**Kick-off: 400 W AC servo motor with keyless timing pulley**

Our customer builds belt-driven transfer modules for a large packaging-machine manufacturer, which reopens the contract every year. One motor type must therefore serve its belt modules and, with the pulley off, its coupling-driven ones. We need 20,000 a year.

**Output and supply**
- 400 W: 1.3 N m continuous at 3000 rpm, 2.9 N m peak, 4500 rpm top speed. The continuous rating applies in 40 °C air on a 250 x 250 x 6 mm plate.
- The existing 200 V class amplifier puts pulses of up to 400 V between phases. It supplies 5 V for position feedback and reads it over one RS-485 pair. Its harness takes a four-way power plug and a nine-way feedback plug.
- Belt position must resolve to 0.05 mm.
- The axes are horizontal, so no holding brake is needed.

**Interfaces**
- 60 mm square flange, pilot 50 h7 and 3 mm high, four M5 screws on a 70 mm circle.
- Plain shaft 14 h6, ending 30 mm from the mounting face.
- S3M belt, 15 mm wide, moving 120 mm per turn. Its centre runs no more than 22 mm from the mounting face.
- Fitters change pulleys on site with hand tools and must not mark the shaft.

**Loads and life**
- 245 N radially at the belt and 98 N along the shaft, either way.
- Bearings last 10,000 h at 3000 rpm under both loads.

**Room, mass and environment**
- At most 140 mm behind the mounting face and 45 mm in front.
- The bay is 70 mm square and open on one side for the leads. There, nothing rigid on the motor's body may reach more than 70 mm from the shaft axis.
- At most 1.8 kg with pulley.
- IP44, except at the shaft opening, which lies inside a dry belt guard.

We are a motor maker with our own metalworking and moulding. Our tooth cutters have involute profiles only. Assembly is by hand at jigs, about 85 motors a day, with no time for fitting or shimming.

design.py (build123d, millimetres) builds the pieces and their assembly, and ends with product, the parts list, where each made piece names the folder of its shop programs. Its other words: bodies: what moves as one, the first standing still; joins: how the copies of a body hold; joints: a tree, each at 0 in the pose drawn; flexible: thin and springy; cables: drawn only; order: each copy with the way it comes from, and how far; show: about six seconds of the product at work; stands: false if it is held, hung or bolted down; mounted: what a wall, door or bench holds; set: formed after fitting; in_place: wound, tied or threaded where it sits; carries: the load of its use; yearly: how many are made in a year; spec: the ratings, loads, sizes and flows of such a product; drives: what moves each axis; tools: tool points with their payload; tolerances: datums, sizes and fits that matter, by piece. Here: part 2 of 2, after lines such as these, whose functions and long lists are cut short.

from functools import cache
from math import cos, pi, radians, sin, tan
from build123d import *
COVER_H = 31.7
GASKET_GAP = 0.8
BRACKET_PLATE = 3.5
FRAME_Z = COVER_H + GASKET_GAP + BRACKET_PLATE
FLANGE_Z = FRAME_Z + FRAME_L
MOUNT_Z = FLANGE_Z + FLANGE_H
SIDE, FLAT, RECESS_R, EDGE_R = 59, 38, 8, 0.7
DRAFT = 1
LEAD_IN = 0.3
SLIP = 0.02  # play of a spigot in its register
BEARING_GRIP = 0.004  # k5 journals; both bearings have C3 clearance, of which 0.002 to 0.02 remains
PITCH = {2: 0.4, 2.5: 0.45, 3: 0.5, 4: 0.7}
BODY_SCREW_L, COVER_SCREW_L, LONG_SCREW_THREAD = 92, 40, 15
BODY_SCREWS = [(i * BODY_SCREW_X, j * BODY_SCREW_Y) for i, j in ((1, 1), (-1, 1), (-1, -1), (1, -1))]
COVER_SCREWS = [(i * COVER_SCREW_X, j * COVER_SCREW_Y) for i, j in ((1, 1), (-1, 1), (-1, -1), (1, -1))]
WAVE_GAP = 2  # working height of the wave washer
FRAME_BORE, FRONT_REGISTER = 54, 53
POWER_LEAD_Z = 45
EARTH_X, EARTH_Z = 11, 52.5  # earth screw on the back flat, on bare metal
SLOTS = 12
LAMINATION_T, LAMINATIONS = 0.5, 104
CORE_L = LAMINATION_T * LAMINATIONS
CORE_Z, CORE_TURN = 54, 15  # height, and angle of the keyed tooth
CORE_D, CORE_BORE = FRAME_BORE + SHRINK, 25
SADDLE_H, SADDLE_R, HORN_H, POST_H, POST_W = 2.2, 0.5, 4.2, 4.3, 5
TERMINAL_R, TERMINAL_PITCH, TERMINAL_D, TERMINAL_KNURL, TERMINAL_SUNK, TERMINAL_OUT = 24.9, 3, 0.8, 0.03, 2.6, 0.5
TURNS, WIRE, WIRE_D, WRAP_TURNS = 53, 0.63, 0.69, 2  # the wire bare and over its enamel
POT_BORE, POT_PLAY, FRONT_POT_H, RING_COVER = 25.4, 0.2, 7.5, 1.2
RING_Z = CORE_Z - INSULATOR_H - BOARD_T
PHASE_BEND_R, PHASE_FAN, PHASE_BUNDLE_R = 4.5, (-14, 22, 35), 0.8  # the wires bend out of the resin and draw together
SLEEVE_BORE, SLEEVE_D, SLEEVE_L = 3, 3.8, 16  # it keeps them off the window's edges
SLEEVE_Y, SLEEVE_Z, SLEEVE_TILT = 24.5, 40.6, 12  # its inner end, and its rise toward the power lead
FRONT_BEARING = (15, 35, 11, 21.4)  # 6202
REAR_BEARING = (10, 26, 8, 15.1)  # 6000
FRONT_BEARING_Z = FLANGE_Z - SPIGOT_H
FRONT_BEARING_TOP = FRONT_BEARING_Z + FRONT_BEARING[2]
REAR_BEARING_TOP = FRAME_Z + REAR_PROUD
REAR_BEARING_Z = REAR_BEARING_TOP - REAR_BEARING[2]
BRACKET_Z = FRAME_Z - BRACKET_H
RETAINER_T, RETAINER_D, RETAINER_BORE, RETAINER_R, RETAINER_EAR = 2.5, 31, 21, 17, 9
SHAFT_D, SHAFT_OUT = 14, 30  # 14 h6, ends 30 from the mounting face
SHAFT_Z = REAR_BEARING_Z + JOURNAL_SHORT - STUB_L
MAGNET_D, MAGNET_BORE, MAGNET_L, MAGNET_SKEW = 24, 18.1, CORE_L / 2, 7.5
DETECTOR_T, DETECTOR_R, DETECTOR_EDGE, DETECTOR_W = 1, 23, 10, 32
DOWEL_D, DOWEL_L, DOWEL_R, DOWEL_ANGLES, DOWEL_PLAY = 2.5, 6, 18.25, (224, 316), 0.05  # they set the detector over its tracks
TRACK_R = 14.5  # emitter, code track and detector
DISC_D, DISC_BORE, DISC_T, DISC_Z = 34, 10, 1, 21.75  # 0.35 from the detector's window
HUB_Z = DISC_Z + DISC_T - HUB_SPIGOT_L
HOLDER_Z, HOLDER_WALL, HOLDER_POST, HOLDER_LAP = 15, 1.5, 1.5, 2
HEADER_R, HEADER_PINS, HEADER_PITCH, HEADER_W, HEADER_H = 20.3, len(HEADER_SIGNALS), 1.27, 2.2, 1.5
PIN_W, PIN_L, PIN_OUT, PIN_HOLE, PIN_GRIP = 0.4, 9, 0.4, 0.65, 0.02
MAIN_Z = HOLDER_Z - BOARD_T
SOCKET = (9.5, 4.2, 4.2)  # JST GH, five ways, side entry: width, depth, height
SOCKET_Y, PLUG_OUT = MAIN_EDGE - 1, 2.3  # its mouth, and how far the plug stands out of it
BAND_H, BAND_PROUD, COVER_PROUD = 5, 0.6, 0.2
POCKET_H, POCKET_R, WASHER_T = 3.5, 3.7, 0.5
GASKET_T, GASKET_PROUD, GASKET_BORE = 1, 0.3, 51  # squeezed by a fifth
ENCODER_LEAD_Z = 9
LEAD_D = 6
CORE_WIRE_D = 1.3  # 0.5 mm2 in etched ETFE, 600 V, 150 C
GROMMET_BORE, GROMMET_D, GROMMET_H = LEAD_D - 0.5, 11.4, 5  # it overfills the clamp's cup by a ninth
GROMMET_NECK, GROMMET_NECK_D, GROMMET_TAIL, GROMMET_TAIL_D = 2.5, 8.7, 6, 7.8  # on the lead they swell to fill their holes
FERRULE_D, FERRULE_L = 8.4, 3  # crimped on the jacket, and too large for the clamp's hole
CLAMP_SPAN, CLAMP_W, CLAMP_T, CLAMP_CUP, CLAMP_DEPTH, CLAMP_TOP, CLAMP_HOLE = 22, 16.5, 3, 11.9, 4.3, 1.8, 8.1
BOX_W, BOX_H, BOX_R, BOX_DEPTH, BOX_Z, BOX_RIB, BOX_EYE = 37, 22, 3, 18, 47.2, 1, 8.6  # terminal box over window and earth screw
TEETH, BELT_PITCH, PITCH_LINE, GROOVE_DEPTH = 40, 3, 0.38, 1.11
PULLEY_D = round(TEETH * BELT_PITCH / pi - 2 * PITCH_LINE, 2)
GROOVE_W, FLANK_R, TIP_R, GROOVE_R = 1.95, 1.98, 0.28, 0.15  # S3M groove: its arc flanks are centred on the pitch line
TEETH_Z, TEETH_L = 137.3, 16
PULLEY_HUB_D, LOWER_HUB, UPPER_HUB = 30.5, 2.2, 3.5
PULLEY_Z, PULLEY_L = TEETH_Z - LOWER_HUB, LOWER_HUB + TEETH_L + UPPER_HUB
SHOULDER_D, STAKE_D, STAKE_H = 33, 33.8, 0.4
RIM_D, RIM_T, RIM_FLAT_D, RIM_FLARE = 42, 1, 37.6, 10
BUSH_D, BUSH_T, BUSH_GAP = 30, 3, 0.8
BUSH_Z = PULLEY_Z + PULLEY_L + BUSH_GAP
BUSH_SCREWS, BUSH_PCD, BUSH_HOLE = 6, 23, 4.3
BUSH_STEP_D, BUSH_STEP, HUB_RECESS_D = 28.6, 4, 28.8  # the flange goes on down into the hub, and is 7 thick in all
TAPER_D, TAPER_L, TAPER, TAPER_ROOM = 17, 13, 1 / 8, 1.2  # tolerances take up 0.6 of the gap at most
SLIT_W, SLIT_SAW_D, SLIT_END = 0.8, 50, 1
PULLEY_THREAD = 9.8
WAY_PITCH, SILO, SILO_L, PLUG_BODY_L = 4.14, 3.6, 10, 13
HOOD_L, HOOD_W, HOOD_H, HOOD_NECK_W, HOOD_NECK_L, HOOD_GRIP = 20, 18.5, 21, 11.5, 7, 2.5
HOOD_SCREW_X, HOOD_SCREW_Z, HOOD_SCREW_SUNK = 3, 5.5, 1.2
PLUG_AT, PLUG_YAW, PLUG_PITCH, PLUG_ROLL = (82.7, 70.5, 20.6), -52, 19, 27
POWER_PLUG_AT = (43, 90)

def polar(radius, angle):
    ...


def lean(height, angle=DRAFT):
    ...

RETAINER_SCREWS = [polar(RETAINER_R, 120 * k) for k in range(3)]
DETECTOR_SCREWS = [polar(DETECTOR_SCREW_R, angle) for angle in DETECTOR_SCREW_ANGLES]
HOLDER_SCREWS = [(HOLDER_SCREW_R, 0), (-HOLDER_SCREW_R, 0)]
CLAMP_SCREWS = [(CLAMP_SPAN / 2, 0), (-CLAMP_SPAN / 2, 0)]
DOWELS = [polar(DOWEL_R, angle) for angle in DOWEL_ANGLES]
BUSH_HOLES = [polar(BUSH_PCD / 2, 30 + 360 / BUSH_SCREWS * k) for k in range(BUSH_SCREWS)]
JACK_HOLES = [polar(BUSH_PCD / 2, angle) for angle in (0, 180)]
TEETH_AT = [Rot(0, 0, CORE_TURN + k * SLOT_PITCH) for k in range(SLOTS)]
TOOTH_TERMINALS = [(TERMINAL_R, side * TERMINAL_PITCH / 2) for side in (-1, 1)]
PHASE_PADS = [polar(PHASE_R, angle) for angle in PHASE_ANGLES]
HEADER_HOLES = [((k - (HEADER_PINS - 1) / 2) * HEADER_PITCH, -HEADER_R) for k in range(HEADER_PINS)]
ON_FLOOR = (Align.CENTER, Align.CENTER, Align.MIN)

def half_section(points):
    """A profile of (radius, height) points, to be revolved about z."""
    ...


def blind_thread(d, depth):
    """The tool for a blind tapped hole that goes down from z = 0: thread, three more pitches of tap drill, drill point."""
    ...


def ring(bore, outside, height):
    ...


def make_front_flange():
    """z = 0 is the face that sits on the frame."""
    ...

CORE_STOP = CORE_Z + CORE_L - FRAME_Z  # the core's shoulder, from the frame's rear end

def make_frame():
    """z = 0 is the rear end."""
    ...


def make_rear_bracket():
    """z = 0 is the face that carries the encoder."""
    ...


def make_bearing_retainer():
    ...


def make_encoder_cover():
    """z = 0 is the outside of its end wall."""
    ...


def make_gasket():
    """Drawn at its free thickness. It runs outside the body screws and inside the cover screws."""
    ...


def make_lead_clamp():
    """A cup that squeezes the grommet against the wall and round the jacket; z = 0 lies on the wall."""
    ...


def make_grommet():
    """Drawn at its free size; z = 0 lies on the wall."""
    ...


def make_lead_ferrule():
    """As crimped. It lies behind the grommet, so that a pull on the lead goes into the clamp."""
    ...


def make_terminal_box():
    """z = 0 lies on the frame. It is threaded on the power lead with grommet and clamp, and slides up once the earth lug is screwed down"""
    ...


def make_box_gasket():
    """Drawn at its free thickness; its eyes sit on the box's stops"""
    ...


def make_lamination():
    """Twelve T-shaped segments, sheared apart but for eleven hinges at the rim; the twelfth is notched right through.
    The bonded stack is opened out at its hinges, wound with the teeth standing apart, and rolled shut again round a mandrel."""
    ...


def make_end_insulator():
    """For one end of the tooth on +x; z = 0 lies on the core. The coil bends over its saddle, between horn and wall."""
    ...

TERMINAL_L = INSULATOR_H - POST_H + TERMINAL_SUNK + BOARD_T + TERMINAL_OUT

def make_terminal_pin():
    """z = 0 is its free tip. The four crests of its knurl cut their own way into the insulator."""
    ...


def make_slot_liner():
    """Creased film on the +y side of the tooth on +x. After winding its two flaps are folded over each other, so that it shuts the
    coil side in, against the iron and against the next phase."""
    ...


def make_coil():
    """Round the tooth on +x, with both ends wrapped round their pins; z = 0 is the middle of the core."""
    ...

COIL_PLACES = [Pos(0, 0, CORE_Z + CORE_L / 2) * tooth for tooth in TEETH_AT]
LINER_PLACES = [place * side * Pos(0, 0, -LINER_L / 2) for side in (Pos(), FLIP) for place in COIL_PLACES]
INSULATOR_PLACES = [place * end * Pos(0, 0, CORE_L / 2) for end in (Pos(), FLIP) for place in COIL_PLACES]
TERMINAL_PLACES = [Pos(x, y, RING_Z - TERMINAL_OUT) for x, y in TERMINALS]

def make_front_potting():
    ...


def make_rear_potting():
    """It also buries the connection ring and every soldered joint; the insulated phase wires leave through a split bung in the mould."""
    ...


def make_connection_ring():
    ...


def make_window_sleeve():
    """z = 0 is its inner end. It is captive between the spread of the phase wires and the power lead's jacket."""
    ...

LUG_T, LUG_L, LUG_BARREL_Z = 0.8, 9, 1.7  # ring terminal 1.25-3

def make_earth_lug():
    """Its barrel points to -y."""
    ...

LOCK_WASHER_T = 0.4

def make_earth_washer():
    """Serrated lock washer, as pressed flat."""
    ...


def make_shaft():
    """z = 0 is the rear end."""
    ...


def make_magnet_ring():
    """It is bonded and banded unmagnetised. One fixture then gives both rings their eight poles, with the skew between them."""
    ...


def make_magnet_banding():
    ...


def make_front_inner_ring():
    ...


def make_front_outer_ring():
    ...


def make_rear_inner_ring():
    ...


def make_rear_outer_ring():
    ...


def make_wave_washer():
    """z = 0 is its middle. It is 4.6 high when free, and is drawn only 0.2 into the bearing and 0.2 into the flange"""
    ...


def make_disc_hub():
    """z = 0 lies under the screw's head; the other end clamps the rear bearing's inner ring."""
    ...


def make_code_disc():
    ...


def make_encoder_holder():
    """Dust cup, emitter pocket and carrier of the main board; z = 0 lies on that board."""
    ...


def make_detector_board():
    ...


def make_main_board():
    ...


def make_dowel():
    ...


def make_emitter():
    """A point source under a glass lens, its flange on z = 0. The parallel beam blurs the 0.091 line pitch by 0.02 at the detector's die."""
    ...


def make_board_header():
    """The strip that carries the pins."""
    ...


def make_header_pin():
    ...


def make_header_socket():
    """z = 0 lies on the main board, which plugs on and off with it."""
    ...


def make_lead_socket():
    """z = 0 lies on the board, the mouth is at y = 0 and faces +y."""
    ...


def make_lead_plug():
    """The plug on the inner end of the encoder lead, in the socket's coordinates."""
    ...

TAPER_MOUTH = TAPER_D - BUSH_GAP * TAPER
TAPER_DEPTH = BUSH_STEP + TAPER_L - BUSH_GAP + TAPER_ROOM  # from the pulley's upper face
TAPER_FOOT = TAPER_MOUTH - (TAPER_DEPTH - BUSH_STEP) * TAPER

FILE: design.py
PULLEY_BORE = SHAFT_D + SLIP


def pulley_teeth(z):
    tip, root = PULLEY_D / 2, PULLEY_D / 2 - GROOVE_DEPTH
    with BuildSketch() as groove:
        with Locations((tip + PITCH_LINE, FLANK_R - GROOVE_W / 2)):
            Circle(FLANK_R)
        with Locations((tip + PITCH_LINE, GROOVE_W / 2 - FLANK_R)):
            Circle(FLANK_R, mode=Mode.INTERSECT)
        Circle(root, mode=Mode.SUBTRACT)
        fillet(groove.vertices().filter_by(lambda v: v.X < tip), GROOVE_R)
    with BuildSketch(Plane.XY.offset(z)) as sketch:
        Circle(tip)
        with PolarLocations(0, TEETH):
            add(groove.sketch, mode=Mode.SUBTRACT)
        fillet(sketch.vertices().filter_by(lambda v: Vector(v.X, v.Y).length > tip - 0.01), TIP_R)
    return sketch.sketch


def pulley_body(lip_d, lip_h):
    """z = 0 is the lower face. A lip of the given size stands outside each flange."""
    hub, shoulder, lip = PULLEY_HUB_D / 2, SHOULDER_D / 2, lip_d / 2
    low, high, floor = LOWER_HUB, LOWER_HUB + TEETH_L, PULLEY_L - BUSH_STEP
    with BuildPart() as pulley:
        Cylinder(hub, PULLEY_L, align=ON_FLOOR)
        chamfer(pulley.edges().filter_by(GeomType.CIRCLE), LEAD_IN)
        with Locations((0, 0, low - RIM_T)):
            Cylinder(shoulder, TEETH_L + 2 * RIM_T, align=ON_FLOOR)
        with Locations((0, 0, low - RIM_T - lip_h), (0, 0, high + RIM_T)):
            Cylinder(lip, lip_h, align=ON_FLOOR)
        extrude(pulley_teeth(low), amount=TEETH_L)
        bore, recess, step = PULLEY_BORE / 2, HUB_RECESS_D / 2, PULLEY_L - TAPER_DEPTH
        revolve(half_section([(0, 0), (bore + LEAD_IN, 0), (bore, LEAD_IN), (bore, step), (TAPER_FOOT / 2, step), (TAPER_MOUTH / 2, floor), (recess, floor),
                              (recess, PULLEY_L), (0, PULLEY_L)]), Axis.Z, mode=Mode.SUBTRACT)
        with Locations(*[(x, y, floor) for x, y in BUSH_HOLES]):
            add(blind_thread(4, PULLEY_THREAD), mode=Mode.SUBTRACT)
    return pulley.part


def make_pulley():
    """As staked over both flanges."""
    return pulley_body(STAKE_D, STAKE_H)


RIM_BORE = SHOULDER_D + 0.1
RIM_FACE = [(RIM_BORE / 2, 0), (RIM_FLAT_D / 2, 0), (RIM_D / 2, lean((RIM_D - RIM_FLAT_D) / 2, RIM_FLARE))]  # the side toward the belt


def make_pulley_flange():
    """z = 0 lies on the ends of the teeth."""
    with BuildPart() as flange:
        revolve(half_section([*RIM_FACE, *[(r, z + RIM_T) for r, z in RIM_FACE[::-1]]]), Axis.Z)
    return flange.part


TAPER_END = TAPER_D - TAPER_L * TAPER


def make_taper_bush():
    """z = 0 is the underside of its flange, where the cone begins. The screws draw the slit cone into the pulley and close it on the shaft."""
    bore, step, rim, top = SHAFT_D / 2, BUSH_STEP_D / 2, BUSH_D / 2, BUSH_STEP + BUSH_T
    with BuildPart() as bush:
        revolve(half_section([(bore + LEAD_IN, -TAPER_L), (TAPER_END / 2, -TAPER_L), (TAPER_D / 2, 0), (step - LEAD_IN, 0), (step, LEAD_IN), (step, BUSH_STEP),
                              (rim - LEAD_IN, BUSH_STEP), (rim, BUSH_STEP + LEAD_IN), (rim, top - LEAD_IN), (rim - LEAD_IN, top), (bore + LEAD_IN, top),
                              (bore, top - LEAD_IN), (bore, LEAD_IN - TAPER_L)]), Axis.Z)
        for plane in (Plane.XZ, Plane.YZ):
            with BuildSketch(plane):
                with Locations((0, -SLIT_END - SLIT_SAW_D / 2)):
                    Circle(SLIT_SAW_D / 2)
            extrude(amount=SLIT_W / 2, both=True, mode=Mode.SUBTRACT)
        with Locations(*BUSH_HOLES):
            Hole(BUSH_HOLE / 2)
        with Locations(*JACK_HOLES):  # M4: two of its own screws jack it off
            Hole(4 / 2)
    return bush.part


# ---------------------------------------------------------------- plugs on the leads
def plug_side(ways):
    return ways * WAY_PITCH + 1.5


def plug_housing(ways):
    """ways x ways contacts; x = 0 is the wire end, the latch lies on the -y side. Only its outside is drawn"""
    side = plug_side(ways)
    with BuildPart() as plug:
        with BuildSketch(Plane.YZ):
            RectangleRounded(side, side, 0.8)
        extrude(amount=PLUG_BODY_L)
        with BuildSketch(Plane.YZ.offset(PLUG_BODY_L)):
            with GridLocations(WAY_PITCH, WAY_PITCH, ways, ways):
                RectangleRounded(SILO, SILO, 0.6)
                Circle(1.1, mode=Mode.SUBTRACT)
        extrude(amount=SILO_L)
        with BuildSketch(Plane.XY.offset(-2)):  # latch, which also keys the plug
            wall = -side / 2
            Polygon((8, wall), (8, wall - 1), (4, wall - 1.6), (4, wall - 2.8), (19, wall - 2.2), (20, wall - 0.3), (17.5, wall - 0.3),
                    (17.5, wall - 1.1), (10.5, wall - 1.1), (10.5, wall), align=None)
        extrude(amount=4, dir=(0, 0, 1))
    return plug.part


def make_encoder_plug():
    return plug_housing(3)


def make_power_plug():
    return plug_housing(2)


def make_plug_hood():
    """One of two like halves, on the -y side; x = 0 is where the lead enters."""
    neck, wide, side = HOOD_NECK_W / 2, HOOD_W / 2, plug_side(3)
    with BuildPart() as hood:
        with BuildSketch() as plan:
            Polygon((0, 0), (0, -neck), (HOOD_NECK_L, -neck), (HOOD_L - 5, -wide), (HOOD_L, -wide), (HOOD_L, 0), align=None)
            fillet(plan.vertices().filter_by(lambda v: v.Y < 0 and 0 < v.X < HOOD_L), 5)
            fillet(plan.vertices().group_by(Axis.X)[-1].sort_by(Axis.Y)[0], 2)
        extrude(amount=HOOD_H / 2, both=True)
        fillet(hood.faces().filter_by(Plane.XY).edges().filter_by(lambda e: e.center().Y < -neck + 0.1), 1)
        with BuildSketch(Plane.YZ):
            Circle(LEAD_D / 2)
        extrude(amount=HOOD_L, mode=Mode.SUBTRACT)
        with BuildSketch(Plane.YZ.offset(HOOD_L)):
            RectangleRounded(side, side, 0.8)
        extrude(amount=-HOOD_GRIP, mode=Mode.SUBTRACT)
        with Locations(Plane.XZ.offset(neck)):
            with Locations((HOOD_SCREW_X, HOOD_SCREW_Z)):
                CounterBoreHole(1.2, 2.2, HOOD_SCREW_SUNK)
            with Locations((HOOD_SCREW_X, -HOOD_SCREW_Z)):
                Hole(0.85)
    return hood.part


# ---------------------------------------------------------------- screws: z = 0 under the head, shank toward -z
CAP_HEADS = {3: (5.5, 2.5, 1.65), 4: (7, 3, 2.2)}  # ISO 4762: head, key, depth of the socket
PAN_HEADS = {2: (4, 1.6), 2.2: (4.2, 1.8), 2.5: (5, 2.1), 2.9: (5.5, 2.4), 3: (5.6, 2.4)}  # ISO 7045 and tapping screws: head, height
PAN_ROUNDING, CROSS_DEPTH = 0.55, 0.6  # shares of the head's height


def shank(d, length):
    return [(0, -length), (0.38 * d, -length), (d / 2, 0.12 * d - length), (d / 2, 0)]


def cap_head(d):
    head = CAP_HEADS[d][0]
    return [(head / 2, 0), (head / 2, 0.9 * d), (0.45 * head, d), (0, d)]


def cap_screw(d, length):
    _, key, depth = CAP_HEADS[d]
    with BuildPart() as screw:
        revolve(half_section([*shank(d, length), *cap_head(d)]), Axis.Z)
        with BuildSketch(Plane.XY.offset(d)):
            RegularPolygon(key / 2, 6, major_radius=False)
        extrude(amount=-depth, mode=Mode.SUBTRACT)
    return screw.part


def cross_recess(d):
    with BuildSketch() as sketch:
        with PolarLocations(0, 2, angular_range=180):
            Rectangle(0.5 * PAN_HEADS[d][0], 0.2 * d)
    return sketch.sketch


def pan_screw(d, length):
    head, height = PAN_HEADS[d]
    with BuildPart() as screw:
        revolve(half_section([*shank(d, length), (head / 2, 0), (head / 2, height), (0, height)]), Axis.Z)
        fillet(screw.edges().group_by(Axis.Z)[-1], PAN_ROUNDING * height)
        with BuildSketch(Plane.XY.offset(height)):
            add(cross_recess(d))
        extrude(amount=-CROSS_DEPTH * height, mode=Mode.SUBTRACT)
    return screw.part


def make_body_screw():
    return cap_screw(3, BODY_SCREW_L)


def make_bush_screw():
    return cap_screw(4, 16)


def make_cover_screw():
    return pan_screw(3, COVER_SCREW_L)


def make_cover_washer():
    return ring(3.2, 7, WASHER_T)


def make_clamp_screw():
    return pan_screw(3, 25)


def make_boss_screw():
    return pan_screw(2.9, 9.5)


def make_hub_screw():
    return pan_screw(3, 8)


def make_earth_screw():
    return pan_screw(3, 5)


def make_retainer_screw():
    return pan_screw(2.5, 6)


def make_holder_screw():
    return pan_screw(2.5, 16)


def make_detector_screw():
    return pan_screw(2, 5)


def make_hood_screw():
    return pan_screw(2.2, 9.5)


# ---------------------------------------------------------------- places
DOWN = Rot(0, 180, 0)
BOX_PLACE = Pos(0, SIDE / 2, POWER_LEAD_Z) * Rot(-90, 0, 0)
POWER_EXIT = BOX_PLACE * Pos(0, 0, BOX_DEPTH)
SLEEVE_PLACE = Pos(0, SLEEVE_Y, SLEEVE_Z) * Rot(SLEEVE_TILT - 90, 0, 0)
ENCODER_EXIT = Pos(0, SIDE / 2 + COVER_PROUD - lean(COVER_H - BAND_H - ENCODER_LEAD_Z), ENCODER_LEAD_Z) * Rot(-90 - DRAFT, 0, 0)
MAIN_PARTS = Pos(0, SOCKET_Y, MAIN_Z) * DOWN
EARTH_PLACE = Pos(EARTH_X, SIDE / 2, EARTH_Z) * Rot(-90, 0, -90)
JACKET_END = -GROMMET_NECK - FERRULE_L
HOOD_PLACE = Pos(*PLUG_AT) * Rot(0, 0, PLUG_YAW) * Rot(0, PLUG_PITCH, 0) * Rot(PLUG_ROLL, 0, 0)
HOOD_HALVES = [HOOD_PLACE, HOOD_PLACE * Rot(180, 0, 0)]
POWER_PLUG_PLACE = Pos(*POWER_PLUG_AT, plug_side(2) / 2) * Rot(0, 0, -90)

if __name__ == "__main__":
    lamination, liner, coil, insulator = make_lamination(), make_slot_liner(), make_coil(), make_end_insulator()
    magnet, pulley_flange, grommet, clamp, hood = make_magnet_ring(), make_pulley_flange(), make_grommet(), make_lead_clamp(), make_plug_hood()
    body_screw, bush_screw, cover_screw, clamp_screw = make_body_screw(), make_bush_screw(), make_cover_screw(), make_clamp_screw()
    cover_washer, boss_screw, header_pin = make_cover_washer(), make_boss_screw(), make_header_pin()
    terminal_pin, dowel, ferrule = make_terminal_pin(), make_dowel(), make_lead_ferrule()
    retainer_screw, holder_screw, detector_screw, hood_screw = make_retainer_screw(), make_holder_screw(), make_detector_screw(), make_hood_screw()
    assembly = Compound(children=[
        Pos(0, 0, FRAME_Z) * make_frame(),  # Frame-1
        Pos(0, 0, FLANGE_Z) * make_front_flange(),  # Front flange-1
        Pos(0, 0, BRACKET_Z) * make_rear_bracket(),  # Rear bracket-1
        *[Pos(x, y, FRAME_Z - BRACKET_PLATE) * DOWN * body_screw for x, y in BODY_SCREWS],  # Body screw
        *[Pos(0, 0, CORE_Z + k * LAMINATION_T) * TEETH_AT[0] * lamination for k in range(LAMINATIONS)],  # Lamination
        *[place * liner for place in LINER_PLACES],  # Slot liner
        *[place * insulator for place in INSULATOR_PLACES],  # End insulator
        *[place * terminal_pin for place in TERMINAL_PLACES],  # Terminal pin
        *[place * coil for place in COIL_PLACES],  # Coil
        Pos(0, 0, 0) * make_front_potting(),  # Front potting-1
        Pos(0, 0, 0) * make_rear_potting(),  # Rear potting-1
        Pos(0, 0, RING_Z) * make_connection_ring(),  # Connection ring-1
        SLEEVE_PLACE * make_window_sleeve(),  # Window sleeve-1
        EARTH_PLACE * make_earth_lug(),  # Earth lug-1
        EARTH_PLACE * Pos(0, 0, LUG_T) * make_earth_washer(),  # Earth washer-1
        EARTH_PLACE * Pos(0, 0, LUG_T + LOCK_WASHER_T) * make_earth_screw(),  # Earth screw-1
        BOX_PLACE * Pos(0, 0, (GASKET_GAP - GASKET_T) / 2) * make_box_gasket(),  # Box gasket-1
        BOX_PLACE * make_terminal_box(),  # Terminal box-1
        Pos(0, 0, SHAFT_Z) * make_shaft(),  # Shaft-1
        *[Pos(0, 0, CORE_Z + k * MAGNET_L) * Rot(0, 0, k * MAGNET_SKEW) * magnet for k in range(2)],  # Magnet ring
        Pos(0, 0, CORE_Z) * make_magnet_banding(),  # Magnet banding-1
        Pos(0, 0, FRONT_BEARING_Z) * make_front_inner_ring(),  # Front inner ring-1
        Pos(0, 0, FRONT_BEARING_Z) * make_front_outer_ring(),  # Front outer ring-1
        Pos(0, 0, FRONT_BEARING_TOP + WAVE_GAP / 2) * make_wave_washer(),  # Wave washer-1
        Pos(0, 0, REAR_BEARING_Z) * make_rear_inner_ring(),  # Rear inner ring-1
        Pos(0, 0, REAR_BEARING_Z) * make_rear_outer_ring(),  # Rear outer ring-1
        Pos(0, 0, REAR_BEARING_TOP) * make_bearing_retainer(),  # Bearing retainer-1
        *[Pos(x, y, REAR_BEARING_TOP + RETAINER_T) * retainer_screw for x, y in RETAINER_SCREWS],  # Retainer screw
        *[Pos(x, y, BRACKET_Z - DETECTOR_T) * dowel for x, y in DOWELS],  # Dowel
        Pos(0, 0, BRACKET_Z) * DOWN * make_detector_board(),  # Detector board-1
        *[Pos(x, y, BRACKET_Z - DETECTOR_T) * DOWN * detector_screw for x, y in DETECTOR_SCREWS],  # Detector screw
        Pos(0, -HEADER_R, BRACKET_Z - DETECTOR_T - HEADER_H) * make_board_header(),  # Board header-1
        *[Pos(x, y, BRACKET_Z + PIN_OUT - PIN_L) * header_pin for x, y in HEADER_HOLES],  # Header pin
        Pos(0, -HEADER_R, HOLDER_Z) * make_header_socket(),  # Header socket-1
        Pos(0, 0, HUB_Z) * make_disc_hub(),  # Disc hub-1
        Pos(0, 0, DISC_Z) * make_code_disc(),  # Code disc-1
        Pos(0, 0, HUB_Z) * DOWN * make_hub_screw(),  # Hub screw-1
        Pos(0, 0, HOLDER_Z) * make_encoder_holder(),  # Encoder holder-1
        Pos(0, -TRACK_R, HOLDER_Z) * make_emitter(),  # Emitter-1
        Pos(0, 0, HOLDER_Z) * DOWN * make_main_board(),  # Main board-1
        *[Pos(x, y, MAIN_Z) * DOWN * holder_screw for x, y in HOLDER_SCREWS],  # Holder screw
        MAIN_PARTS * make_lead_socket(),  # Lead socket-1
        MAIN_PARTS * make_lead_plug(),  # Lead plug-1
        Pos(0, 0, COVER_H + (GASKET_GAP - GASKET_T) / 2) * make_gasket(),  # Gasket-1
        Pos(0, 0, 0) * make_encoder_cover(),  # Encoder cover-1
        *[Pos(x, y, POCKET_H - WASHER_T) * cover_washer for x, y in COVER_SCREWS],  # Cover washer
        *[Pos(x, y, POCKET_H - WASHER_T) * DOWN * cover_screw for x, y in COVER_SCREWS],  # Cover screw
        *[place * Pos(0, 0, JACKET_END) * ferrule for place in (POWER_EXIT, ENCODER_EXIT)],  # Lead ferrule
        *[place * grommet for place in (POWER_EXIT, ENCODER_EXIT)],  # Grommet
        *[place * clamp for place in (POWER_EXIT, ENCODER_EXIT)],  # Lead clamp
        *[POWER_EXIT * Pos(x, y, CLAMP_T) * clamp_screw for x, y in CLAMP_SCREWS],  # Clamp screw
        *[ENCODER_EXIT * Pos(x, y, CLAMP_T) * boss_screw for x, y in CLAMP_SCREWS],  # Boss screw
        Pos(0, 0, PULLEY_Z) * make_pulley(),  # Pulley-1
        Pos(0, 0, TEETH_Z + TEETH_L) * pulley_flange,  # Pulley flange-1
        Pos(0, 0, TEETH_Z) * DOWN * pulley_flange,  # Pulley flange-2
        Pos(0, 0, BUSH_Z - BUSH_STEP) * make_taper_bush(),  # Taper bush-1
        *[Pos(x, y, BUSH_Z + BUSH_T) * bush_screw for x, y in BUSH_HOLES],  # Bush screw
        HOOD_PLACE * Pos(HOOD_L - HOOD_GRIP, 0, 0) * make_encoder_plug(),  # Encoder plug-1
        *[place * hood for place in HOOD_HALVES],  # Plug hood
        *[place * Pos(HOOD_SCREW_X, HOOD_SCREW_SUNK - HOOD_NECK_W / 2, HOOD_SCREW_Z) * Rot(90, 0, 0) * hood_screw for place in HOOD_HALVES],  # Hood screw
        POWER_PLUG_PLACE * make_power_plug(),  # Power plug-1
    ])


# ---------------------------------------------------------------- the product
def copies(piece, count):
    return [f"{piece}-{k + 1}" for k in range(count)]


def rolled_thread(length):
    return [{"male": True, "d": 3, "pitch": PITCH[3], "from": [0, 0, LONG_SCREW_THREAD - length], "to": [0, 0, -length]}]


def put(names, way=None, travel=None):
    step = {"put": [names] if isinstance(names, str) else names}
    return step | ({"from": list(way), "travel": travel} if way else {})


def on(place, x, y, z, way):
    """A cable's point and direction, given in the coordinates of a place."""
    start = (place * Pos(x, y, z)).position
    return ["stator", list(start), list((place * Pos(x, y, z) * Pos(*way)).position - start)]


def via(x, y, z, way):
    return ["stator", [x, y, z], list(Vector(way).normalized())]


def round_shaft(radius, angle, z):
    return via(*polar(radius, angle), z, (*polar(1, angle + 90), 0))

def phase_way(k):
    """The way of phase wire k: from the jacket's end through the sleeve, round a bend and through the resin to its pad."""
    in_bundle = polar(PHASE_BUNDLE_R, 210 - 120 * k)
    jacket = (SIDE / 2 + BOX_DEPTH + JACKET_END - SLEEVE_Y) / cos(radians(SLEEVE_TILT))
    resin = Pos(*PHASE_PADS[k], RING_Z - RING_COVER) * Rot(0, 0, PHASE_FAN[k])
    bend = [on(resin * Pos(0, PHASE_BEND_R) * Rot(angle, 0, 0), 0, -PHASE_BEND_R, 0, ABOVE) for angle in (90, 45, 0)]
    return [*[on(SLEEVE_PLACE, *in_bundle, z, BELOW) for z in (jacket, 0)], *bend, on(resin, 0, 0, RING_COVER, ABOVE)]


ABOVE, BELOW, BEHIND = (0, 0, 1), (0, 0, -1), (0, 1, 0)
ENCODER_OUT = on(ENCODER_EXIT, 0, 0, 0, ABOVE)[2]
ENCODER_WAY = [
    on(ENCODER_EXIT, 0, 0, GROMMET_H + GROMMET_TAIL, ABOVE), via(-4, 110, LEAD_D / 2, BEHIND), via(24, 160, LEAD_D / 2, (1, 0, 0)), via(48, 125, 13, (0, -1, 0.3)),
    via(63, 86, 21, (1, -0.45, 0)), on(HOOD_PLACE, 0, 0, 0, (1, 0, 0)), on(HOOD_PLACE, HOOD_L - HOOD_GRIP, 0, 0, (1, 0, 0))]
HOOD_SIDES = [on(place, 0, 0, 0, (0, -1, 0))[2] for place in HOOD_HALVES]
STACK, COILS, LINERS = copies("Lamination", LAMINATIONS), copies("Coil", SLOTS), copies("Slot liner", 2 * SLOTS)
INSULATORS, TERMINAL_PINS = copies("End insulator", 2 * SLOTS), copies("Terminal pin", 2 * SLOTS)
HEADER, PINS = "pin header 1 x 9, 1.27 pitch, pins 9 long, 1 A", copies("Header pin", HEADER_PINS)
LOCKED = [("Bush screw", BUSH_SCREWS, "Pulley-1"), ("Hub screw", 1, "Shaft-1"), ("Body screw", 4, "Front flange-1"), ("Retainer screw", 3, "Rear bracket-1"),
          ("Holder screw", 2, "Rear bracket-1"), ("Detector screw", 2, "Rear bracket-1"), ("Clamp screw", 2, "Frame-1")]
RATED_TORQUE, PEAK_TORQUE, PEAK_AMPS, VOLTS, TOP_RPM = 1.3, 2.9, 6.8, 200, 4500
RADIAL_LOAD, AXIAL_LOAD = 245, 98
BELT_Z = TEETH_Z + TEETH_L / 2
ON_FRONT_JOURNAL = [(FRONT_BEARING[0] + BEARING_GRIP) / 2, 0, FRONT_BEARING_Z + FRONT_BEARING[2] / 2 - SHAFT_Z]
ON_REAR_JOURNAL = [(REAR_BEARING[0] + BEARING_GRIP) / 2, 0, REAR_BEARING_Z + REAR_BEARING[2] / 2 - SHAFT_Z]

product = {
    "name": "AC servo motor, 400 W, with keyless timing pulley",
    "yearly": 20000,
    "pieces": {
        "Frame": {"folder": "frame", "material": "aluminium 6063-T6", "finish": "#55585c paint"},
        "Front flange": {"folder": "front_flange", "material": "aluminium A380", "finish": "aluminium"},
        "Rear bracket": {"folder": "rear_bracket", "material": "aluminium A380", "finish": "black paint"},
        "Bearing retainer": {"folder": "bearing_retainer", "material": "structural steel S355", "finish": "zinc steel"},
        "Lamination": {"folder": "lamination", "material": "electrical steel M400-50A", "finish": "steel"},
        "Slot liner": {"folder": "slot_liner", "material": "PET", "finish": "white plastic"},  # oriented polyester film, class B
        "End insulator": {"folder": "end_insulator", "material": "PBT-GF30 V0", "finish": "#e8e2d0 plastic"},
        "Connection ring": {"folder": "connection_ring", "material": "FR4", "finish": "green plastic"},
        "Shaft": {"folder": "shaft", "material": "steel C45", "finish": "steel"},
        "Disc hub": {"folder": "disc_hub", "material": "brass C360", "finish": "brass"},
        "Encoder holder": {"folder": "encoder_holder", "material": "PBT-GF30", "finish": "#ded5bc plastic"},
        "Detector board": {"folder": "detector_board", "material": "FR4", "finish": "green plastic"},
        "Main board": {"folder": "main_board", "material": "FR4", "finish": "green plastic"},
        "Gasket": {"folder": "gasket", "material": "rubber NBR", "finish": "black rubber"},
        "Encoder cover": {"folder": "encoder_cover", "material": "PBT-GF30 V0", "finish": "#1c2228 plastic"},
        "Terminal box": {"folder": "terminal_box", "material": "PBT-GF30 V0", "finish": "#1c2228 plastic"},
        "Box gasket": {"folder": "box_gasket", "material": "rubber NBR", "finish": "black rubber"},
        "Lead clamp": {"folder": "lead_clamp", "material": "PBT-GF30 V0", "finish": "#1c2228 plastic"},
        "Grommet": {"folder": "grommet", "material": "rubber NBR", "finish": "black rubber"},
        "Pulley": {"folder": "pulley", "material": "steel C45", "finish": "nickel", "set": True},
        "Pulley flange": {"folder": "pulley_flange", "material": "steel DC01", "finish": "nickel"},
        "Taper bush": {"folder": "taper_bush", "material": "steel C45", "finish": "nickel"},
        "Body screw": {"folder": "body_screw", "material": "bolt steel 23MnB4", "finish": "zinc steel", "threads": rolled_thread(BODY_SCREW_L)},
        "Cover screw": {"folder": "cover_screw", "material": "cold-heading steel C10C", "finish": "zinc steel", "threads": rolled_thread(COVER_SCREW_L)},
        "Coil": {"bought": f"enamelled copper winding wire {WIRE} mm, grade 2, class F, {TURNS} turns", "material": "copper", "finish": "copper", "grams": 20},
        "Terminal pin": {"bought": f"knurled, tinned terminal pin {TERMINAL_D} x {TERMINAL_L:.1f}", "material": "phosphor bronze", "finish": "tin", "grams": 0.03},
        "Window sleeve": {"bought": f"silicone-coated glass sleeving, {SLEEVE_BORE} bore, {SLEEVE_L} long, class H", "material": "glass fibre", "finish": "white plastic", "grams": 0.1},
        "Lead ferrule": {"bought": "crimp ferrule for a 6 mm lead", "material": "brass", "finish": "tin", "grams": 0.7},
        "Dowel": {"bought": f"ISO2338 {DOWEL_D}x{DOWEL_L}"},
        "Front potting": {"bought": "filled epoxy potting resin, class F, front fill", "material": "epoxy resin", "finish": "black plastic", "grams": 10},
        "Rear potting": {"bought": "filled epoxy potting resin, class F, rear fill", "material": "epoxy resin", "finish": "black plastic", "grams": 13},
        "Magnet ring": {"bought": "sintered NdFeB ring magnet N42SH, radially oriented, 8 poles, 24 x 18.1 x 26", "material": "NdFeB", "finish": "nickel", "grams": 38},
        "Magnet banding": {"bought": "resin-impregnated glass banding tape 0.15 mm", "material": "glass fibre", "finish": "#c9b98a plastic", "grams": 1.1},
        "Front inner ring": {"bought": "BEARING 6202"},  # 6202-2Z/C3
        "Front outer ring": {"bought": "BEARING 6202"},
        "Rear inner ring": {"bought": "BEARING 6000"},  # 6000-2Z/C3
        "Rear outer ring": {"bought": "BEARING 6000"},
        "Wave washer": {"bought": "bearing preload wave spring for a 35 bore, 3.4 x 0.41 wire, 4.6 free, 98 N at 2.0", "material": "spring steel", "finish": "blackened steel", "grams": 1.1, "flexible": True},
        "Code disc": {"bought": "glass code disc 34 x 10 x 1, 1000 lines with index and commutation tracks", "material": "glass", "finish": "clear", "grams": 2},
        "Emitter": {"bought": "collimated encoder LED, TO-46 with lens, 850 nm, 50 mA, beam 3.5 across within 1.5 degrees, 125 C", "material": "glass", "finish": "clear", "grams": 0.3},
        "Board header": {"bought": HEADER, "material": "PA6", "finish": "black plastic", "grams": 0.05},
        "Header pin": {"bought": HEADER, "material": "brass", "finish": "brass", "grams": 0.012},
        "Header socket": {"bought": "female header socket 1 x 9, 1.27 pitch, 4.3 high, 1 A", "material": "PA6", "finish": "black plastic", "grams": 0.2},
        "Lead socket": {"bought": "JST GH socket SM05B-GHS-TB, 5 ways, 1 A", "material": "PA6", "finish": "white plastic", "grams": 0.2},
        "Lead plug": {"bought": "JST GH plug GHR-05V-S, 5 ways, 1 A", "material": "PA6", "finish": "white plastic", "grams": 0.1},
        "Earth lug": {"bought": "ring terminal 1.25-3, tinned copper", "material": "copper", "finish": "tin", "grams": 0.5},
        "Earth washer": {"bought": "DIN 6798 A serrated lock washer 3.2 x 6 x 0.4", "material": "spring steel", "finish": "zinc steel", "grams": 0.06},
        "Encoder plug": {"bought": "Mini-Universal MATE-N-LOK plug, 9 ways, 5 V 0.1 A supply and data, with contacts", "material": "PA6", "finish": "#3a3a3a plastic", "grams": 4},
        "Plug hood": {"bought": "cable clamp hood for a 9-way plug, one half", "material": "PA6", "finish": "#3a3a3a plastic", "grams": 2},
        "Power plug": {"bought": "Mini-Universal MATE-N-LOK plug, 4 ways, 600 V 9 A, with contacts", "material": "PA6", "finish": "white plastic", "grams": 2},
        "Bush screw": {"bought": "ISO4762 M4x16", "finish": "nickel"},
        "Cover washer": {"bought": "ISO7089 M3"},
        "Clamp screw": {"bought": "ISO7045 M3x25"},
        "Boss screw": {"bought": "TAPPING 2.9x9.5"},
        "Hub screw": {"bought": "ISO7045 M3x8"},
        "Earth screw": {"bought": "ISO7045 M3x5"},
        "Retainer screw": {"bought": "ISO7045 M2.5x6"},
        "Holder screw": {"bought": "ISO7045 M2.5x16"},
        "Detector screw": {"bought": "ISO7045 M2x5"},
        "Hood screw": {"bought": "TAPPING 2.2x9.5"},
    },
    "bodies": {
        "stator": ["Frame-1"],
        "rotor": ["Shaft-1", *copies("Magnet ring", 2), "Magnet banding-1", "Front inner ring-1", "Rear inner ring-1", "Disc hub-1", "Code disc-1", "Hub screw-1",
                  "Pulley-1", *copies("Pulley flange", 2), "Taper bush-1", *copies("Bush screw", BUSH_SCREWS)],
    },
    "joins": [
        *[[a, b, "glue"] for a, b in zip(STACK, STACK[1:])],  # bonding varnish
        *[[name, "Frame-1", "press"] for name in STACK],  # shrunk in: metal on metal carries torque, heat and earth
        *[[coil, name, "tie"] for coil, name in zip(2 * COILS, INSULATORS)],
        *[[name, INSULATORS[SLOTS + k // 2], "press"] for k, name in enumerate(TERMINAL_PINS)],
        *[[name, COILS[k // 2], "solder"] for k, name in enumerate(TERMINAL_PINS)],
        *[[name, "Connection ring-1", "solder"] for name in TERMINAL_PINS],
        *[["Front potting-1", name, "glue"] for name in INSULATORS[:SLOTS]],
        *[["Rear potting-1", name, "glue"] for name in INSULATORS[SLOTS:]],
        *[[name, "Rear bracket-1", "press"] for name in copies("Dowel", 2)],
        *[[name, "Shaft-1", "glue"] for name in copies("Magnet ring", 2)],
        *[["Magnet banding-1", name, "glue"] for name in copies("Magnet ring", 2)],
        ["Front inner ring-1", "Shaft-1", "press"],
        ["Rear inner ring-1", "Shaft-1", "press"],
        ["Code disc-1", "Disc hub-1", "glue"],
        ["Disc hub-1", "Shaft-1", "glue"],  # retaining compound, which cures after the disc is set to the poles
        *[[name, "Frame-1", "glue"] for name in ("Front flange-1", "Rear bracket-1")],  # liquid gasket on the spigots; the bare end faces are bolted metal to metal
        *[[name, "Rear bracket-1", "glue"] for name in copies("Body screw", 4)],  # and under these heads, as the grooves lead down from the shaft opening
        *[[name, "Board header-1", "press"] for name in PINS],
        *[[name, "Detector board-1", "solder"] for name in PINS],
        *[[name, "Header socket-1", "press"] for name in PINS],  # plugged into contact springs, and pulled out by hand
        ["Header socket-1", "Main board-1", "solder"],
        ["Emitter-1", "Main board-1", "solder"],
        ["Lead socket-1", "Main board-1", "solder"],
        ["Lead plug-1", "Lead socket-1", "snap"],
        *[["Pulley-1", name, "stake"] for name in copies("Pulley flange", 2)],
        ["Taper bush-1", "Shaft-1", "clamp"],  # a taper lock, whose screws run along its slits: 1.2 N m on each holds over 30 N m
        *[[name, host, "glue"] for piece, count, host in LOCKED for name in copies(piece, count)],  # thread locker, which also seals through holes
        ["Plug hood-1", "Encoder plug-1", "clamp"],  # both halves shut over a rib on the plug
    ],
    "joints": [{"name": "shaft", "type": "hinge", "on": "stator", "moves": "rotor", "at": [0, 0, MOUNT_Z], "axis": [0, 0, 1]}],
    "drives": [{"joint": "shaft", "by": ["Coil-1", "Magnet ring-1"], "rated": RATED_TORQUE, "peak": PEAK_TORQUE, "speed": TOP_RPM * 6, "brake": False}],
    "tools": [{"on": "Pulley-1", "at": [0, 0, BELT_Z], "payload_kg": AXIAL_LOAD / 9.8}],
    # Power: three phases of 200 V class from the amplifier, pulsed from a bus of up to 400 V, 2.8 A rated and 6.8 A peak, through
    #   the 4-way plug and the power lead (4 x 0.5 mm2), both rated 600 V. The phase wires are soldered and potted into the connection
    #   ring, which joins the twelve coils in star. The fourth wire goes to the earth lug on the frame, inside the terminal box.
    #   The jacket is a tube over all four; 20 mm of resin in its inner end seals it and holds the wires under ferrule and grommet.
    # Encoder: 5 V, 0.1 A from the amplifier, through the 9-way plug and the shielded lead to the main board, which answers on one
    #   RS-485 pair. By the header it feeds the detector, and the detector regulates the emitter's current.
    # There is no brake, fan, fuse or stop button: the amplifier's breaker, overload trip and contactor cut the phases.
    "cables": [
        {"d": LEAD_D, "finish": "black rubber", "through": [
            on(POWER_EXIT, 0, 0, JACKET_END, ABOVE), on(POWER_EXIT, 0, 0, GROMMET_H + GROMMET_TAIL, ABOVE), via(22, 80, 42, (1, 0, -0.25)),
            via(53, 47, 21, (0, -0.25, -1)), via(35, 43, LEAD_D / 2, (-1, 0.1, 0)), via(12, 72, LEAD_D / 2, (-0.2, 1, 0)), via(7, 112, LEAD_D / 2, BEHIND),
            via(26, 132, LEAD_D / 2, (1, 0, 0)), via(45, 112, LEAD_D / 2, (0, -1, 0)), on(POWER_PLUG_PLACE, 0, 0, 0, (1, 0, 0))]},
        {"d": LEAD_D, "finish": "black rubber", "through": [on(ENCODER_EXIT, 0, 0, JACKET_END, ABOVE), *ENCODER_WAY]},
        *[{"d": CORE_WIRE_D, "finish": f"{colour} plastic", "through": phase_way(k)}  # phases U, V and W
          for k, colour in enumerate(("red", "white", "black"))],
        {"d": CORE_WIRE_D, "finish": "green plastic", "through": [  # earth: laid with slack, so that it would be the last to part
            on(POWER_EXIT, 0, -1.4, JACKET_END, BELOW), on(BOX_PLACE, -2, -6, 3.8, (0.4, -0.6, -0.7)),
            on(EARTH_PLACE, 0, -LUG_L, LUG_BARREL_Z, BEHIND), on(EARTH_PLACE, 0, -LUG_L / 2, LUG_BARREL_Z, BEHIND)]},
        *[{"d": 0.8, "finish": f"{colour} plastic", "through": [  # 5 V, data pair, 0 V and shield, with a turn of slack for lifting the cover, then inside the jacket
            on(MAIN_PARTS, -1.25 * k, PLUG_OUT, SOCKET[2] / 2, BEHIND), via(1.1 * k - 2, 20, 8, (-0.4, 0, -1)), via(0.9 * k - 5, 14, 5, (-0.6, -1, 0)),
            *[round_shaft(14 - 0.9 * k, angle, 5) for angle in (180, 270, 0)], via(5 - 0.9 * k, 17, 5, (-0.4, 1, 0)),
            on(ENCODER_EXIT, -0.9 * k, 0, JACKET_END, ABOVE), *ENCODER_WAY]}
          for k, colour in zip(range(-2, 3), ("red", "yellow", "blue", "black", "grey"))],
    ],
    "order": [
        put("Frame-1"),
        {"group": "core", "steps": [
            put(STACK[0]), *[put(name, ABOVE, 5) for name in STACK[1:]],
            put(INSULATORS[:SLOTS], ABOVE, 10), put(INSULATORS[SLOTS:], BELOW, 10), put(TERMINAL_PINS, BELOW, 10),
            put(LINERS[:SLOTS], ABOVE, 65), put(LINERS[SLOTS:], ABOVE, 65),
            *[{"put": [name], "in_place": "wound"} for name in COILS],  # with the core opened out at its hinges
            put("Connection ring-1", BELOW, 10),  # with the three phase wires already soldered in, from its coil side
            {"put": ["Front potting-1", "Rear potting-1"], "in_place": "poured"}]},  # in the potting mould
        put("@core", BELOW, 85),  # cured and tested, into the hot frame, with the phase wires held along the axis
        {"put": ["Window sleeve-1"], "in_place": "threaded"},  # by hand over the wires, which are fed out through the window once the frame is cold
        {"group": "rotor", "steps": [
            put("Shaft-1"), put("Magnet ring-1", ABOVE, 110), put("Magnet ring-2", ABOVE, 85), {"put": ["Magnet banding-1"], "in_place": "wound"},
            put(["Front inner ring-1", "Front outer ring-1"], ABOVE, 45), put("Wave washer-1", ABOVE, 35), put("Front flange-1", ABOVE, 45)]},
        put("@rotor", ABOVE, 100),  # magnetised and balanced; a jig guides it by its centre hole and by a rod in the stub's thread
        {"group": "bracket", "steps": [
            put("Rear bracket-1"), put(copies("Dowel", 2), BELOW, 10), put(["Rear inner ring-1", "Rear outer ring-1"], ABOVE, 15),
            put("Bearing retainer-1", ABOVE, 10), put(copies("Retainer screw", 3), ABOVE, 12)]},
        put("@bracket", BELOW, 25),  # over the guide rod, pressed by a sleeve on the inner ring, with the output end on the anvil
        put(copies("Body screw", 4), BELOW, 105),
        # The jacket goes over the phase and earth wires from their free ends, and so do ferrule, box, grommet and clamp; the plug comes last.
        put("Earth lug-1", BEHIND, 10), put("Earth washer-1", BEHIND, 10), put("Earth screw-1", BEHIND, 12),
        {"group": "box", "steps": [put("Terminal box-1"), put("Box gasket-1", (0, -1, 0), 5)]},
        put("@box", BEHIND, 25),
        {"group": "power grip", "steps": [put("Grommet-1"), put("Lead ferrule-1", (0, -1, 0), 5)]},
        put("@power grip", BEHIND, 15), put("Lead clamp-1", BEHIND, 20), put(copies("Clamp screw", 2), BEHIND, 30),
        {"group": "detector", "steps": [put("Detector board-1"), put(["Board header-1", *PINS], BELOW, 10)]},
        put("@detector", BELOW, 15), put(copies("Detector screw", 2), BELOW, 20),
        {"group": "disc", "steps": [put("Disc hub-1"), put("Code disc-1", BELOW, 10)]},
        put("@disc", BELOW, 20),
        put("Encoder holder-1", BELOW, 20),
        {"group": "board", "steps": [put("Main board-1"), put("Lead socket-1", BELOW, 10), put(["Emitter-1", "Header socket-1"], ABOVE, 10)]},
        put("@board", BELOW, 15), put(copies("Holder screw", 2), BELOW, 25),
        put("Lead plug-1", BEHIND, 20),  # passed through the cover's hole first, with the lead's ferrule, grommet and clamp behind it
        # Direct current from U to V holds the rotor on a pole. A tube spanner turns the hub, through the live board, until the
        # U track switches, and the screw is tightened through the spanner.
        put("Hub screw-1", BELOW, 20),
        {"group": "cover", "steps": [put("Encoder cover-1"), put("Gasket-1", ABOVE, 10)]},
        put("@cover", BELOW, 35), put(copies("Cover washer", 4), BELOW, 10), put(copies("Cover screw", 4), BELOW, 50),
        {"group": "encoder grip", "steps": [put("Grommet-2"), put("Lead ferrule-2", [-v for v in ENCODER_OUT], 5)]},
        put("@encoder grip", ENCODER_OUT, 15), put("Lead clamp-2", ENCODER_OUT, 20), put(copies("Boss screw", 2), ENCODER_OUT, 15),
        {"group": "pulley", "steps": [put("Pulley-1"), put("Pulley flange-1", ABOVE, 10), put("Pulley flange-2", BELOW, 10)]},
        put("@pulley", ABOVE, 25), put("Taper bush-1", ABOVE, 25), put(copies("Bush screw", BUSH_SCREWS), ABOVE, 22),
        put("Encoder plug-1", ABOVE, 30), put("Plug hood-1", HOOD_SIDES[0], 15), put("Plug hood-2", HOOD_SIDES[1], 15),
        put("Hood screw-1", HOOD_SIDES[0], 15), put("Hood screw-2", HOOD_SIDES[1], 15),
        put("Power plug-1", ABOVE, 20),
    ],
    "show": [{"move": {"shaft": 90}, "seconds": 1}, {"move": {"shaft": -90}, "seconds": 1.5}, {"move": {"shaft": 1080}, "seconds": 3.5, "steady": True}],
    "carries": [{"on": ["Pulley-1"], "newtons": RADIAL_LOAD, "way": [1, 0, 0]}, {"on": ["Pulley-1"], "newtons": AXIAL_LOAD}],
    "stands": False,
    "mounted": ["Front flange-1"],
    "tolerances": {
        "Shaft": {"features": [{"at": ON_FRONT_JOURNAL, "size": [-0.003, 0.005]}, {"at": ON_REAR_JOURNAL, "size": [-0.003, 0.003]}]},  # both k5
        "Lamination": {"features": [{"at": [-CORE_D / 2, 0, LAMINATION_T / 2], "size": [-0.02, 0.06]}]},  # the blank grows as its die wears
        "Frame": {"features": [{"at": [-FRAME_BORE / 2, 0, CORE_STOP - CORE_L / 2], "size": "JS6"}]},
        "End insulator": {"features": [{"at": [x, y, POST_H - TERMINAL_SUNK / 2], "size": [-0.02, 0.04]} for x, y in TOOTH_TERMINALS]},
    },
    "spec": {
        "grams": 1420 + 150,
        "volts": VOLTS, "watts": 400, "ip": 44,
        "mates": [["Front flange-1", "PCD 70"]],
        "loads": [{"joint": "shaft", "newton_metres": PEAK_TORQUE}],
    },
}
